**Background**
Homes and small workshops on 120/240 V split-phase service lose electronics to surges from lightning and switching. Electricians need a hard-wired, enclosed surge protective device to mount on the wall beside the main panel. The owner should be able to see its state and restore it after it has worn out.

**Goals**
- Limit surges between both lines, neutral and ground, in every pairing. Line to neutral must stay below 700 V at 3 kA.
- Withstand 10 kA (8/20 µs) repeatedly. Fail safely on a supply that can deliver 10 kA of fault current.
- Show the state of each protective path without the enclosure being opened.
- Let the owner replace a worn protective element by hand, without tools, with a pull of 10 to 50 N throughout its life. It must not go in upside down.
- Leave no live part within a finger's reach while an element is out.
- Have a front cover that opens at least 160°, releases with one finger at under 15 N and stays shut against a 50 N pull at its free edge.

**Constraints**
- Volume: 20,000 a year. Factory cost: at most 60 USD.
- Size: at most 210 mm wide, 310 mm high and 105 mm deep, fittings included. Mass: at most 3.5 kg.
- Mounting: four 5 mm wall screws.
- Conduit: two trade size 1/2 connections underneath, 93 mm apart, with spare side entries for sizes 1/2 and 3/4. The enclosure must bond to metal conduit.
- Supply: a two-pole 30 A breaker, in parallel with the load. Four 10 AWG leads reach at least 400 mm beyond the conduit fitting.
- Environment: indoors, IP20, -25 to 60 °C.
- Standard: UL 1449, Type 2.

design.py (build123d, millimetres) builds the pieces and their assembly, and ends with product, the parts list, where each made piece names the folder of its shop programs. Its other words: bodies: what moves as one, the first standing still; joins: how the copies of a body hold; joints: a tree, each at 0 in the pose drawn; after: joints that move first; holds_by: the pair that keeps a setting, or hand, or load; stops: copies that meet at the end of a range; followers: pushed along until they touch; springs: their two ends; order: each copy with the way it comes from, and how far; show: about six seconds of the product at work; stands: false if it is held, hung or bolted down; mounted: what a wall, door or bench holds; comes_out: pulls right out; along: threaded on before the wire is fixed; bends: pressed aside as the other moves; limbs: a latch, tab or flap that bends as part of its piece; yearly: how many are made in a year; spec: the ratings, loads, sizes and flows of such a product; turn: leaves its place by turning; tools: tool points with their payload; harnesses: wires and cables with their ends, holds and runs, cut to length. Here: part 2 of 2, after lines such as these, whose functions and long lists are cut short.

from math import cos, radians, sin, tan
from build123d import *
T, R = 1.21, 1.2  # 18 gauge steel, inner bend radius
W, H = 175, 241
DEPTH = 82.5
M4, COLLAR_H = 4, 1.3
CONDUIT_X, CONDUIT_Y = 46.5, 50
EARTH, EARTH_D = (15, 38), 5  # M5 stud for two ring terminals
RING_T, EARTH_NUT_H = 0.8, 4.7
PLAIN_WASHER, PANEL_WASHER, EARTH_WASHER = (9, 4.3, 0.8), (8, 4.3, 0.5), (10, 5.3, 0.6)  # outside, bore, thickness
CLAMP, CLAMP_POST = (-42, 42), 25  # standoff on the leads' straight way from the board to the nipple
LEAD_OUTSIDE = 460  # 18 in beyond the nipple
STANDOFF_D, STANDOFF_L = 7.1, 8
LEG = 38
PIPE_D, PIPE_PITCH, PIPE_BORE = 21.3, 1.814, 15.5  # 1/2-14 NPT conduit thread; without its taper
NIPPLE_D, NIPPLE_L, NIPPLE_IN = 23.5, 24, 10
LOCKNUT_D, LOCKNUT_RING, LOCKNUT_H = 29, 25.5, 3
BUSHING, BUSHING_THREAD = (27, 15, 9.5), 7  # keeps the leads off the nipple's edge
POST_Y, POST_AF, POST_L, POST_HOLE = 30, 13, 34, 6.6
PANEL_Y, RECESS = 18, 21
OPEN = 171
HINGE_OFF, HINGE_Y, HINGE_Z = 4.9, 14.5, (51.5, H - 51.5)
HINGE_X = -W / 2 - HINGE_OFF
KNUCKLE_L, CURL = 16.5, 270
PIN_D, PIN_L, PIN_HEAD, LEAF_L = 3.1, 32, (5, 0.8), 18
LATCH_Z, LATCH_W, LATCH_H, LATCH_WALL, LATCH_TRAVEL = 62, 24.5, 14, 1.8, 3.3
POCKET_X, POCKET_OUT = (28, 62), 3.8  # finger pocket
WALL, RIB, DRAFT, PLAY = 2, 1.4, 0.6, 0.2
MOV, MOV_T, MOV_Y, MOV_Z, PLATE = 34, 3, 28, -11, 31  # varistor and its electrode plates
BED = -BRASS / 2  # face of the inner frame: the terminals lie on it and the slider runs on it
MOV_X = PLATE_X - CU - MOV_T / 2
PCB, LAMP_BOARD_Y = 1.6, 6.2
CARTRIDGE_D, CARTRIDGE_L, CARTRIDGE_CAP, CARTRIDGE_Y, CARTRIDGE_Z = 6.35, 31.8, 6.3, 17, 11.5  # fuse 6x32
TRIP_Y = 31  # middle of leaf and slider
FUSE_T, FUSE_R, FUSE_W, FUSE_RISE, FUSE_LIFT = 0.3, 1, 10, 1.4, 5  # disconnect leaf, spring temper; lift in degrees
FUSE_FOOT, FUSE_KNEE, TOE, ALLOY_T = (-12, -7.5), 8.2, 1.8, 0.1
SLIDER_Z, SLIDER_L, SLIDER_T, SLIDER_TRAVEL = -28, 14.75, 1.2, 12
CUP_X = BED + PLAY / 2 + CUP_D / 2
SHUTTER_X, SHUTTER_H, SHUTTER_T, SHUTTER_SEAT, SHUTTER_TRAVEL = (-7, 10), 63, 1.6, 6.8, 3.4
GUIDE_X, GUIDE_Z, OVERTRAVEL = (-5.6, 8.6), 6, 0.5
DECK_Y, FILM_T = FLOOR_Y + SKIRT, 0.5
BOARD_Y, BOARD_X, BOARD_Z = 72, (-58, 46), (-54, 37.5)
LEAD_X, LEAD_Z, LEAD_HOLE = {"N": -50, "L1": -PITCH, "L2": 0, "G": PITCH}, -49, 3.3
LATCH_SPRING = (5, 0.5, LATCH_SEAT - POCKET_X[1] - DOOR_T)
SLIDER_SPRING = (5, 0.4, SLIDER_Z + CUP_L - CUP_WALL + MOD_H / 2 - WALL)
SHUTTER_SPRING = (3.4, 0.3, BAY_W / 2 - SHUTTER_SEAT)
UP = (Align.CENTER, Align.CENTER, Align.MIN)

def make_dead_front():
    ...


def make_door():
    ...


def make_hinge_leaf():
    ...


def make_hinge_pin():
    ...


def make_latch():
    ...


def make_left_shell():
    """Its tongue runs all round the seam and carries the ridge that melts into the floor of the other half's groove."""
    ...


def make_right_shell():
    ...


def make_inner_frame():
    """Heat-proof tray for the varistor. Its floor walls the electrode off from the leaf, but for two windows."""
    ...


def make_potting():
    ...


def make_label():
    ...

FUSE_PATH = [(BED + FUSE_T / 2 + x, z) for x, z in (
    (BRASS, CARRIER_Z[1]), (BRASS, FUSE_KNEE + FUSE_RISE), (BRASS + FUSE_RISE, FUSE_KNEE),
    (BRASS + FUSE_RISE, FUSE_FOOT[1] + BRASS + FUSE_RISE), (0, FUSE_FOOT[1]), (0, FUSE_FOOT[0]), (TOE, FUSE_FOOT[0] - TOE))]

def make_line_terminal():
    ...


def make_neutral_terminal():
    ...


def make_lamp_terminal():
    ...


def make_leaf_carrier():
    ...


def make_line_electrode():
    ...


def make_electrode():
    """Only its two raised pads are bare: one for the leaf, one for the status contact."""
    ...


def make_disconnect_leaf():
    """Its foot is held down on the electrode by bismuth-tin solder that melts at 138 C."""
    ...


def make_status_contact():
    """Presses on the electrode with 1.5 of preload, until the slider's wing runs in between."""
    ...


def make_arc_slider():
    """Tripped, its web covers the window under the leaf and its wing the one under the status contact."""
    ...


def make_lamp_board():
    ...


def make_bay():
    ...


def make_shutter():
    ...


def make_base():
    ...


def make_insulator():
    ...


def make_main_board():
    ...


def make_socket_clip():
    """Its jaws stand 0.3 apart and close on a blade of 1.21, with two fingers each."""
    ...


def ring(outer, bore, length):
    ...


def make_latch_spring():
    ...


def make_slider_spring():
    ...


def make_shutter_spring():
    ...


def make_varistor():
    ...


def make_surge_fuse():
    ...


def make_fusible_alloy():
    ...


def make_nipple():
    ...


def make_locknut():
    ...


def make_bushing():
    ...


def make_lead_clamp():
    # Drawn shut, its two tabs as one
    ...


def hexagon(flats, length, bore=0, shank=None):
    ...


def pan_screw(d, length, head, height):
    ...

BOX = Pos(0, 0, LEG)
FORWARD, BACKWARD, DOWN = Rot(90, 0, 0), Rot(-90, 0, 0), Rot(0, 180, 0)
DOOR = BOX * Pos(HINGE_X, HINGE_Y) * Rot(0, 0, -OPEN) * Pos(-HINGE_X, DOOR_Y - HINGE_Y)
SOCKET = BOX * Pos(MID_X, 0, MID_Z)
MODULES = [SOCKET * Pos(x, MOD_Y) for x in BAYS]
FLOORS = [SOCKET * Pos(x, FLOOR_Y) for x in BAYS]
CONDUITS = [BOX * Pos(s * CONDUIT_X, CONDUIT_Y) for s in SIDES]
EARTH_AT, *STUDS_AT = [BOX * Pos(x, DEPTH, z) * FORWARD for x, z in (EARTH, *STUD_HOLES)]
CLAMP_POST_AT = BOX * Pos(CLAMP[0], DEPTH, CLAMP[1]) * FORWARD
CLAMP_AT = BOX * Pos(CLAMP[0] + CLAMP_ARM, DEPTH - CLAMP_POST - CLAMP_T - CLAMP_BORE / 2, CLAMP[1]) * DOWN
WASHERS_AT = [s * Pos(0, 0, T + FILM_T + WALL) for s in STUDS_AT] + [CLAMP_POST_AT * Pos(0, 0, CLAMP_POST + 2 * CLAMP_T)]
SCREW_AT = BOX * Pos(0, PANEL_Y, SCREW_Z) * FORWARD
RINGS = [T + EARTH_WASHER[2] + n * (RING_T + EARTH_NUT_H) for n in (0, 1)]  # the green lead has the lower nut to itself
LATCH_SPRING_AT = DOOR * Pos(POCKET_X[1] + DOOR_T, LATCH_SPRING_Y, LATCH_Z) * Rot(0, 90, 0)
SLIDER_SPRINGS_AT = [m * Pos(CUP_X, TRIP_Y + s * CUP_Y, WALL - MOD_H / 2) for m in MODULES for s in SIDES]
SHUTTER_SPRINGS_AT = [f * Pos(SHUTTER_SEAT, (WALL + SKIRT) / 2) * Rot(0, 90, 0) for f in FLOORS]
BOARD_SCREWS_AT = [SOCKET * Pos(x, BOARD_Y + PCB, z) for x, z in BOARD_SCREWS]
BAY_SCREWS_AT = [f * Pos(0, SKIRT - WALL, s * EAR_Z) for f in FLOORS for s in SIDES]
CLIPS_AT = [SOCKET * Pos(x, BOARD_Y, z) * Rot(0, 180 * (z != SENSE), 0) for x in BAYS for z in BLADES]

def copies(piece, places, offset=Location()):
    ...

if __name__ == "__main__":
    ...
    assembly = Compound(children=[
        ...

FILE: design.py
        *copies(make_hinge_leaf(), [BOX * Pos(HINGE_X, HINGE_Y, z - KNUCKLE_L) for z in HINGE_Z]),  # Hinge leaf
        *copies(make_hinge_pin(), [BOX * Pos(HINGE_X, HINGE_Y, z + KNUCKLE_L + PLAY) for z in HINGE_Z]),  # Hinge pin
        DOOR * make_door(),  # Door-1
        DOOR * Pos(0, 0, LATCH_Z) * make_latch(),  # Latch-1
        LATCH_SPRING_AT * make_latch_spring(),  # Latch spring-1
        BOX * Pos(0, PANEL_Y) * make_dead_front(),  # Dead front-1
        SCREW_AT * ring(*PANEL_WASHER),  # Dead front washer-1
        SCREW_AT * Pos(0, 0, PANEL_WASHER[2]) * pan_screw(M4, 8, 8, 3.1),  # Dead front screw-1
        SOCKET * Pos(0, DEPTH - T) * FORWARD * make_insulator(),  # Insulator-1
        SOCKET * Pos(0, DECK_Y) * make_base(),  # Base-1
        CLAMP_AT * make_lead_clamp(),  # Lead clamp-1
        *copies(Cylinder(M4 / 2, 12, align=UP), STUDS_AT),  # Stud
        *copies(ring(*PLAIN_WASHER), WASHERS_AT),  # Washer
        CLAMP_POST_AT * ring(STANDOFF_D, M4, CLAMP_POST),  # Clamp standoff-1
        WASHERS_AT[-1] * Pos(0, 0, PLAIN_WASHER[2]) * pan_screw(M4, 10, 8, 3.1),  # Clamp screw-1
        *copies(hexagon(7, 5, M4), STUDS_AT, Pos(0, 0, T + FILM_T + WALL + PLAIN_WASHER[2])),  # Nut
        SOCKET * Pos(0, BOARD_Y + PCB) * FORWARD * make_main_board(),  # Main board-1
        *copies(pan_screw(2.9, 9.5, 5.5, 2.4), BOARD_SCREWS_AT, BACKWARD),  # Board screw
        *copies(make_socket_clip(), CLIPS_AT),  # Socket clip
        *copies(make_bay(), FLOORS),  # Bay
        *copies(pan_screw(2.9, 9.5, 5.5, 2.4), BAY_SCREWS_AT, FORWARD),  # Bay screw
        *copies(make_shutter(), FLOORS, Pos(0, WALL + 0.15)),  # Shutter
        *copies(make_shutter_spring(), SHUTTER_SPRINGS_AT),  # Shutter spring
        *copies(make_left_shell(), MODULES),  # Left shell
        *copies(make_right_shell(), MODULES),  # Right shell
        *copies(make_label(), MODULES, FORWARD),  # Label
        *copies(make_inner_frame(), MODULES),  # Inner frame
        *copies(make_varistor(), MODULES, Pos(MOV_X, MOV_Y, MOV_Z)),  # Varistor
        *copies(make_line_electrode(), MODULES),  # Line electrode
        *copies(make_electrode(), MODULES),  # Electrode
        *copies(make_potting(), MODULES),  # Potting
        *copies(make_line_terminal(), MODULES),  # Line terminal
        *copies(make_neutral_terminal(), MODULES),  # Neutral terminal
        *copies(make_lamp_terminal(), MODULES),  # Lamp terminal
        *copies(make_surge_fuse(), MODULES, Pos(BED - CARTRIDGE_D / 2, CARTRIDGE_Y, CARTRIDGE_Z)),  # Surge fuse
        *copies(make_leaf_carrier(), MODULES),  # Leaf carrier
        *copies(make_disconnect_leaf(), MODULES, Pos(0, TRIP_Y)),  # Disconnect leaf
        *copies(make_status_contact(), MODULES),  # Status contact
        *copies(make_fusible_alloy(), MODULES, Pos(BED - ALLOY_T, TRIP_Y)),  # Fusible alloy
        *copies(make_arc_slider(), MODULES, Pos(CUP_X, TRIP_Y, SLIDER_Z)),  # Arc slider
        *copies(make_slider_spring(), SLIDER_SPRINGS_AT),  # Slider spring
        *copies(make_lamp_board(), MODULES, Pos(0, LAMP_BOARD_Y + PCB) * FORWARD * Rot(0, 0, 90)),  # Lamp board
        EARTH_AT * Cylinder(EARTH_D / 2, 15, align=UP),  # Earth stud-1
        *copies(ring(*EARTH_WASHER), [EARTH_AT * Pos(0, 0, z) for z in (T, RINGS[1] + RING_T)]),  # Earth washer
        *copies(hexagon(8, EARTH_NUT_H, EARTH_D), [EARTH_AT * Pos(0, 0, z + RING_T) for z in (RINGS[0], RINGS[1] + EARTH_WASHER[2])]),  # Earth nut
        *copies(make_nipple(), CONDUITS),  # Nipple
        *copies(make_locknut(), [c * Pos(0, 0, z) for z in (T, -NIPPLE_L - LOCKNUT_H) for c in CONDUITS]),  # Locknut
        CONDUITS[0] * Pos(0, 0, T + LOCKNUT_H) * make_bushing(),  # Bushing-1
        BOX * Pos(0, POST_Y, -POST_L) * hexagon(POST_AF, POST_L, 6),  # Post-1
        BOX * Pos(0, POST_Y, T) * pan_screw(6, 12, 12, 4.6),  # Post screw-1
        BOX * Pos(0, POST_Y, -POST_L) * DOWN * Rot(0, 0, 40) * hexagon(10, 4, shank=(6, 12)),  # Post bolt-1
    ])


# ---- Product

def at(place, x=0, y=0, z=0):
    return [round(v, 3) for v in (place * Pos(x, y, z)).position]


def made(name, material, finish, **more):
    return {name: {"folder": name.lower().replace(" ", "_"), "material": material, "finish": finish, **more}}


def thread(male, d, pitch, z0, z1):
    return {"male": male, "d": d, "pitch": pitch, "from": [0, 0, z0], "to": [0, 0, z1]}


def several(name, count, first=1):
    return [f"{name}-{n}" for n in range(first, first + count)]


def put(what, way=None, travel=30):
    step = {"put": [what] if isinstance(what, str) else what}
    return {**step, "from": way, "travel": travel} if way else step


def spring(copy, place, sizes, fixed, moving):
    return {"copy": copy, "from": [fixed, at(place)], "to": [moving, at(place, z=sizes[2])]}


FRONT, REAR, LEFT, RIGHT, ABOVE, BELOW = [0, -1, 0], [0, 1, 0], [-1, 0, 0], [1, 0, 0], [0, 0, 1], [0, 0, -1]
TO_HINGE = [-cos(radians(OPEN)), sin(radians(OPEN)), 0]
DOOR_INSIDE = [sin(radians(OPEN)), cos(radians(OPEN)), 0]
OVER_STRIP = [[0, 0, 15], [0, -12, 0], [0, 0, 25], [0, -70, 0]]
WIDEST = OPEN - 180.5
THREE = (1, 2, 3)
BLACK, MOULDED, TIN = "#1c1d21 paint", "black plastic", "tin"
IN_MODULE = ("Left shell", "Right shell", "Label", "Inner frame", "Varistor", "Line electrode", "Electrode", "Potting",
             "Line terminal", "Neutral terminal", "Lamp terminal", "Surge fuse", "Leaf carrier", "Disconnect leaf",
             "Status contact", "Fusible alloy", "Lamp board")
# The shells are welded by ultrasound, the leaf's root by resistance.
MODULE_JOINS = [
    ("Left shell", "Right shell", "weld"), ("Label", "Left shell", "glue"), ("Label", "Right shell", "glue"),
    ("Line terminal", "Line electrode", "solder"), ("Line electrode", "Varistor", "solder"), ("Electrode", "Varistor", "solder"),
    ("Fusible alloy", "Electrode", "solder"), ("Fusible alloy", "Disconnect leaf", "solder"), ("Disconnect leaf", "Leaf carrier", "weld"),
    ("Leaf carrier", "Surge fuse", "solder"), ("Neutral terminal", "Surge fuse", "solder"),
    ("Potting", "Inner frame", "glue"), ("Potting", "Varistor", "glue"),
    *[(tail, "Lamp board", "solder") for tail in ("Status contact", "Neutral terminal", "Lamp terminal")]]
LEADS = {"N": "white", "L1": "black", "L2": "black", "G": "green"}
TO_BOARD, TO_NIPPLE_END = {"N": 72, "L1": 76, "L2": 98}, 85  # lengths from the clamp
LEAD_LOOP = [(-CONDUIT_X, CONDUIT_Y, 22), (-62, 32, 70), (-66, 30, 195), (-68, 40, 216), (-70, 60, 216), (-72, 70, 195),
             (-72, 70, 50), (-62, 70, 24), (-44, 67, 17), (-32, 56, 24)]


def solder_pad(name):
    """The leads are soldered to the loose board, and threaded through the base as the board goes in."""
    return {"board": "Main board-1", "ref": f"W{list(LEAD_X).index(name) + 1}", "out": FRONT, "after": "Socket clip-9"}


def earth_ring(n, way):
    return {"on": "Earth stud-1", "by": "ring M5", "at": at(EARTH_AT, z=RINGS[n]), "out": way, "row": FRONT}


def module_steps(n):
    """All is soldered in a fixture, the fusible joint last; a finger of the fixture cocks the slider until the leaf holds it."""
    disc = [put(f"Varistor-{n}"), put(f"Line electrode-{n}", LEFT), put(f"Electrode-{n}", RIGHT)]
    link = [put(f"Leaf carrier-{n}"), put(f"Disconnect leaf-{n}", RIGHT), put(f"Surge fuse-{n}", LEFT), put(f"Neutral terminal-{n}", RIGHT),
            put(f"Lamp board-{n}", FRONT), put(f"Lamp terminal-{n}", REAR, 70), {"put": [f"Status contact-{n}"], "path": [[0, 3, 0], [30, 0, 0]]}]
    core = [put(f"Inner frame-{n}"), {"group": f"disc{n}", "steps": disc}, put(f"@disc{n}", LEFT),
            {"put": [f"Potting-{n}"], "in_place": "poured"}, put([f"Line terminal-{n}", f"Fusible alloy-{n}"], RIGHT),
            {"group": f"link{n}", "steps": link}, put(f"@link{n}", RIGHT)]
    slider = [put(f"Arc slider-{n}"), put(several("Slider spring", 2, 2 * n - 1), BELOW)]
    return {"group": f"module{n}", "steps": [
        put(f"Right shell-{n}"), {"group": f"slider{n}", "steps": slider}, put(f"@slider{n}", LEFT),
        {"group": f"core{n}", "steps": core}, put(f"@core{n}", LEFT), put(f"Left shell-{n}", LEFT), put(f"Label-{n}", FRONT)]}


def bay_steps(n):
    shutter = {"group": f"shutter{n}", "steps": [put(f"Shutter-{n}"), put(f"Shutter spring-{n}", RIGHT)]}
    return [put(f"Bay-{n}", RIGHT if n > 1 else None), shutter, put(f"@shutter{n}", REAR)]


product = {
    "name": "Enclosed surge protective device with three plug-in modules",
    "yearly": 20000,
    "pieces": {
        **made("Box", "steel DC01", BLACK), **made("Top end", "steel DC01", BLACK), **made("Bottom end", "steel DC01", BLACK),
        **made("Bracket", "steel DC01", BLACK), **made("Hinge leaf", "steel DC01", BLACK),
        **made("Door", "steel DC01", BLACK), **made("Dead front", "steel DC01", BLACK),
        **made("Hinge pin", "cold-heading steel C10C", "zinc steel"),
        **made("Latch", "acetal (POM)", MOULDED),
        **made("Base", "PC V0", MOULDED), **made("Bay", "PC V0", MOULDED),
        **made("Left shell", "PC V0", MOULDED), **made("Right shell", "PC V0", MOULDED),
        **made("Shutter", "PBT-GF30 V0", MOULDED), **made("Arc slider", "PBT-GF30 V0", "grey plastic"),
        **made("Insulator", "PC V0", MOULDED), **made("Label", "polyester film", "white plastic"),
        **made("Inner frame", "PBT-GF30 V0", "grey plastic"), **made("Potting", "cast epoxy", "blue plastic"),
        **made("Line terminal", "brass C260", TIN), **made("Neutral terminal", "brass C260", TIN),
        **made("Lamp terminal", "brass C260", TIN), **made("Leaf carrier", "brass C260", TIN),
        **made("Line electrode", "copper ETP", TIN), **made("Electrode", "copper ETP", TIN),
        **made("Disconnect leaf", "beryllium copper", TIN, flexible=True),  # mill-hardened C17410 strip
        **made("Socket clip", "phosphor bronze", TIN, flexible=True), **made("Status contact", "phosphor bronze", TIN, flexible=True),
        **made("Latch spring", "stainless steel 304", "stainless steel"),
        **made("Slider spring", "stainless steel 304", "stainless steel"),
        **made("Shutter spring", "stainless steel 304", "stainless steel"),
        **made("Main board", "FR4", "green plastic"), **made("Lamp board", "FR4", "green plastic"),
        "Surge fuse": {"bought": "sand-filled ceramic surge fuse 6x32, 250 V, carries 20 kA 8/20, breaks 10 kA, clears at 15000 A2s, tinned caps",
                       "material": "brass", "finish": TIN, "grams": 3},
        "Varistor": {"bought": "zinc oxide varistor disc 34 x 34, 150 V, 20 kA, 1.4 W, silvered faces", "finish": "dark grey paint",
                     "material": "ceramic ZnO varistor", "grams": 19},
        "Fusible alloy": {"bought": "solder preform Bi58Sn42, 10 x 4.5 x 0.1, melts at 138 C", "material": "tin", "finish": TIN, "grams": 0.04},
        "Dead front screw": {"bought": "ISO7045 M4x8", "finish": "blackened steel"},
        # Toothed washers are drawn without teeth and lock nuts without their insert
        "Dead front washer": {"bought": "toothed lock washer DIN 6797 A4.3", "material": "spring steel", "finish": "blackened steel", "grams": 0.1},
        "Standoff": {"bought": "STANDOFF M4x8"}, "Clamp standoff": {"bought": "STANDOFF M4x25"}, "Clamp screw": {"bought": "ISO7045 M4x10"},
        "Stud": {"bought": "STUD M4x12"}, "Washer": {"bought": "ISO7089 M4"}, "Nut": {"bought": "ISO10511 M4"},
        "Lead clamp": {"bought": "nylon P-clip cable clamp 10 mm, hole 4.2", "material": "PA6", "finish": MOULDED, "grams": 1},
        "Board screw": {"bought": "TAPPING 2.9x9.5"}, "Bay screw": {"bought": "TAPPING 2.9x9.5"},
        "Earth stud": {"bought": "STUD M5x15"}, "Earth nut": {"bought": "ISO4032 M5"},
        "Earth washer": {"bought": "toothed lock washer DIN 6797 A5.3", "material": "spring steel", "finish": "zinc steel", "grams": 0.2},
        "Nipple": {"bought": "conduit spacer nipple 1/2 in", "material": "mild steel S235", "finish": "blackened steel", "grams": 75,
                   "threads": [thread(True, PIPE_D, PIPE_PITCH, 0, NIPPLE_IN), thread(True, PIPE_D, PIPE_PITCH, -NIPPLE_L, -LEG)]},
        "Locknut": {"bought": "conduit locknut 1/2 in", "material": "mild steel S235", "finish": "zinc steel", "grams": 5,
                    "threads": [thread(False, PIPE_D, PIPE_PITCH, 0, LOCKNUT_H)]},
        "Bushing": {"bought": "insulating conduit bushing 1/2 in", "material": "PP", "finish": MOULDED, "grams": 2,
                    "threads": [thread(False, PIPE_D, PIPE_PITCH, 0, BUSHING_THREAD)]},
        "Post": {"bought": "hexagon spacer M6 x 34, 13 across flats", "material": "mild steel S235", "finish": "zinc steel", "grams": 32,
                 "threads": [thread(False, 6, 1, 0, POST_L)]},
        "Post screw": {"bought": "ISO7045 M6x12"}, "Post bolt": {"bought": "ISO4017 M6x12", "finish": "zinc steel"},
    },
    "bodies": {
        "frame": ["Box-1"], "door": ["Door-1", "Latch spring-1"], "latch": ["Latch-1"],
        **{f"module{n}": [f"{name}-{n}" for name in IN_MODULE] + several("Slider spring", 2, 2 * n - 1) for n in THREE},
        **{f"slider{n}": [f"Arc slider-{n}"] for n in THREE},
        **{f"shutter{n}": [f"Shutter-{n}"] for n in THREE},
    },
    "joins": [
        # Spot welds
        *[[name, "Box-1", "weld"] for name in ("Top end-1", "Bottom end-1", "Bracket-1", *several("Hinge leaf", 2))],
        # Self-clinching; their flush heads are left off
        *[[stud, "Box-1", "press"] for stud in ("Earth stud-1", "Clamp standoff-1", *several("Stud", 4))], ["Standoff-1", "Bracket-1", "press"],
        ["Latch-1", "Door-1", "snap"],
        # The pins earth the door through its bare knuckles
        *[[f"Hinge pin-{n}", f"Hinge leaf-{n}", "press"] for n in (1, 2)],
        *[[clip, "Main board-1", "solder"] for clip in several("Socket clip", 9)],
        *[[f"{a}-{n}", f"{b}-{n}", how] for n in THREE for a, b, how in MODULE_JOINS],
    ],
    "joints": [
        # A finger draws the latch only to open
        {"name": "door", "type": "hinge", "on": "frame", "moves": "door", "at": at(BOX, HINGE_X, HINGE_Y, H / 2), "axis": ABOVE,
         "range": [WIDEST, OPEN], "after": {"latch": LATCH_TRAVEL}, "holds_by": ["Latch-1", "Dead front-1"]},
        {"name": "latch", "type": "slide", "on": "door", "moves": "latch", "at": at(DOOR, sum(POCKET_X) / 2, 0, LATCH_Z),
         "axis": TO_HINGE, "range": [0, LATCH_TRAVEL]},
        *[{"name": f"module{n}", "type": "slide", "on": "frame", "moves": f"module{n}", "at": at(FLOORS[n - 1]), "axis": FRONT,
           "range": [0, 60], "comes_out": True, "holds_by": [f"Socket clip-{3 * n - 2}", f"Line terminal-{n}"]} for n in THREE],
        *[{"name": f"shutter{n}", "type": "slide", "on": "frame", "moves": f"shutter{n}", "at": at(FLOORS[n - 1], y=WALL + 1),
           "axis": LEFT, "range": [-OVERTRAVEL, SHUTTER_TRAVEL]} for n in THREE],
        *[{"name": f"slider{n}", "type": "slide", "on": f"module{n}", "moves": f"slider{n}", "at": at(MODULES[n - 1], CUP_X, TRIP_Y, SLIDER_Z),
           "axis": ABOVE, "range": [0, SLIDER_TRAVEL], "after": {f"trip{n}": FUSE_LIFT}} for n in THREE],
    ],
    # A leaf's toe holds the slider back until the alloy melts; then both spring over and nothing resets them.
    "limbs": [{"name": f"trip{n}", "of": f"Disconnect leaf-{n}", "box": [[-1, -FUSE_W, SLIDER_Z], [4, FUSE_W, FUSE_KNEE]],
               "at": at(MODULES[n - 1], FUSE_PATH[2][0], TRIP_Y, FUSE_KNEE), "axis": FRONT, "range": [0, FUSE_LIFT]} for n in THREE],
    "bends": [[f"Status contact-{n}", f"Arc slider-{n}"] for n in THREE],
    "followers": [{"joint": f"shutter{n}", "between": [f"Shutter-{n}", f"Right shell-{n}"], "toward": 1} for n in THREE],
    "stops": [
        {"joint": "door", "at": OPEN, "between": ["Door-1", "Dead front-1"]},
        {"joint": "door", "at": WIDEST, "between": ["Door-1", "Hinge leaf-1"]},
        *[{"joint": "latch", "at": end, "between": ["Latch-1", "Door-1"]} for end in (0, LATCH_TRAVEL)],
        *[{"joint": f"module{n}", "at": 0, "between": [f"Left shell-{n}", f"Bay-{n}"]} for n in THREE],
        *[{"joint": f"shutter{n}", "at": end, "between": [f"Shutter-{n}", f"Bay-{n}"]} for n in THREE for end in (-OVERTRAVEL, SHUTTER_TRAVEL)],
        *[{"joint": f"slider{n}", "at": SLIDER_TRAVEL, "between": [f"Arc slider-{n}", f"Right shell-{n}"]} for n in THREE],
    ],
    "springs": [
        spring("Latch spring-1", LATCH_SPRING_AT, LATCH_SPRING, "door", "latch"),
        *[spring(f"Shutter spring-{n}", SHUTTER_SPRINGS_AT[n - 1], SHUTTER_SPRING, f"shutter{n}", "frame") for n in THREE],
        *[spring(f"Slider spring-{i + 1}", place, SLIDER_SPRING, f"module{i // 2 + 1}", f"slider{i // 2 + 1}")
          for i, place in enumerate(SLIDER_SPRINGS_AT)],
    ],
    "order": [
        put("Box-1"), put(["Earth stud-1", "Clamp standoff-1", *several("Stud", 4)], REAR), put(several("Hinge leaf", 2), LEFT),
        {"group": "hat", "steps": [put("Bracket-1"), put("Standoff-1", REAR, 70)]}, put("@hat", FRONT, 90),
        put("Bottom end-1", BELOW), put("Top end-1", ABOVE),  # then the weldment is masked and coated
        put(several("Nipple", 2), BELOW), {"put": several("Locknut", 2), "path": OVER_STRIP}, put(several("Locknut", 2, 3), BELOW),
        {"put": ["Bushing-1", "Post screw-1"], "path": OVER_STRIP}, put("Post-1", BELOW), put("Post bolt-1", BELOW),
        {"group": "socket", "steps": [  # the bays lie face down in a nest, and the base shuts the shutters in
            *[step for n in THREE for step in bay_steps(n)], put("Base-1", REAR), put(several("Bay screw", 6), FRONT, 50),
            {"group": "board", "steps": [put("Main board-1"), put(several("Socket clip", 9), FRONT)]},
            put("@board", REAR), put(several("Board screw", 4), REAR)]},
        put("Insulator-1", FRONT, 90), put("@socket", FRONT, 90), put("Earth washer-1", FRONT, 90), put("Lead clamp-1", FRONT, 90),
        put(several("Washer", 5), FRONT, 90), put([*several("Nut", 4), "Clamp screw-1"], FRONT, 90),
        *[put(name, FRONT, 90) for name in ("Earth nut-1", "Earth washer-2", "Earth nut-2")],
        {"put": ["Dead front-1"], "turn": {"at": at(BOX, 0, PANEL_Y, T), "axis": RIGHT, "angle": 12},
         "path": [[0, -6.4, 30], [0, -40, 0]]},
        put("Dead front washer-1", FRONT), put("Dead front screw-1", FRONT),
        {"group": "door", "steps": [put("Door-1"), put("Latch-1", DOOR_INSIDE),
                                    {"put": ["Latch spring-1"], "path": [[0, 0, LATCH_W], [30 * v for v in DOOR_INSIDE]]}]},
        put("@door", LEFT), {"put": several("Hinge pin", 2), "path": [[0, 0, PIN_L + 1], [0, -30, 0]]},
        *[step for n in THREE for step in (module_steps(n), put(f"@module{n}", FRONT, 80))],
    ],
    "harnesses": [{
        "name": "Leads", "after": "Earth washer-1",
        "ends": {"conduit": {"by": "open", "at": at(CONDUITS[0], z=6 - LEG), "out": ABOVE}, "G": earth_ring(0, [-0.6, 0, 0.8]),
                 **{net: solder_pad(net) for net in TO_BOARD}},
        "holds": {"clamp": {"by": "Lead clamp-1", "at": at(CLAMP_AT), "along": ABOVE, "after": "Lead clamp-1"}},
        # The leads leave the clamp toward the nipple. Their free length lies looped in the box until the fitter draws it through
        "runs": [{"via": ["conduit", TO_NIPPLE_END + LEAD_OUTSIDE, *[at(BOX, *p) for p in LEAD_LOOP], "clamp"], "dressed": True},
                 ["clamp", 70, at(BOX, -18, 60, 62), "G"],
                 *[["clamp", length, at(SOCKET, LEAD_X[net] - 5 * i, 42, LEAD_Z - 10), net] for i, (net, length) in enumerate(TO_BOARD.items())]],
        "wires": [[net, f"{net}.1", f"conduit.{i + 1}", f"AWG10 600 V {colour}", 0.01] for i, (net, colour) in enumerate(LEADS.items())],
    }, {
        "name": "Ground link", "after": "Earth nut-1",
        "ends": {"board": solder_pad("G"), "stud": {**earth_ring(1, RIGHT), "fitted_in_place": True}},
        "runs": [["board", 102, at(SOCKET, LEAD_X["G"], 43, LEAD_Z - 15), at(BOX, 48, 65, EARTH[1] + 3), "stud"]],
        "wires": [["G", "board.1", "stud.1", "AWG10 600 V green", 0]],
    }],
    "show": [
        {"move": {"module2": 60}, "seconds": 1}, {"move": {"module2": 0}, "seconds": 1},
        {"light": True, "seconds": 1},
        {"move": {"latch": LATCH_TRAVEL}, "seconds": 0.3}, {"move": {"door": OPEN}, "seconds": 1.8},
        {"move": {"latch": 0}, "seconds": 0.3}, {"light": True, "seconds": 0.8},
    ],
    "stands": False,  # it is screwed to a wall
    "mounted": ["Box-1"],
    "spec": {
        # 120/240 V split-phase. It lies in parallel and draws milliamps: amps is the two-pole breaker ahead of it
        "volts": 240, "amps": 30, "hz": 60, "ka": 10, "watts": 0.5, "watts_lost": 0.5, "cooling": "AN", "ip": 20, "grams": 3000,
        "mates": [["Earth stud-1", "stud M5"], ["Nipple-1", "NPT 1/2"], ["Nipple-2", "NPT 1/2"]],
        "swap": {"pull": FRONT, "grip": "Right shell-2", "live": False, "tools": False},
    },
}
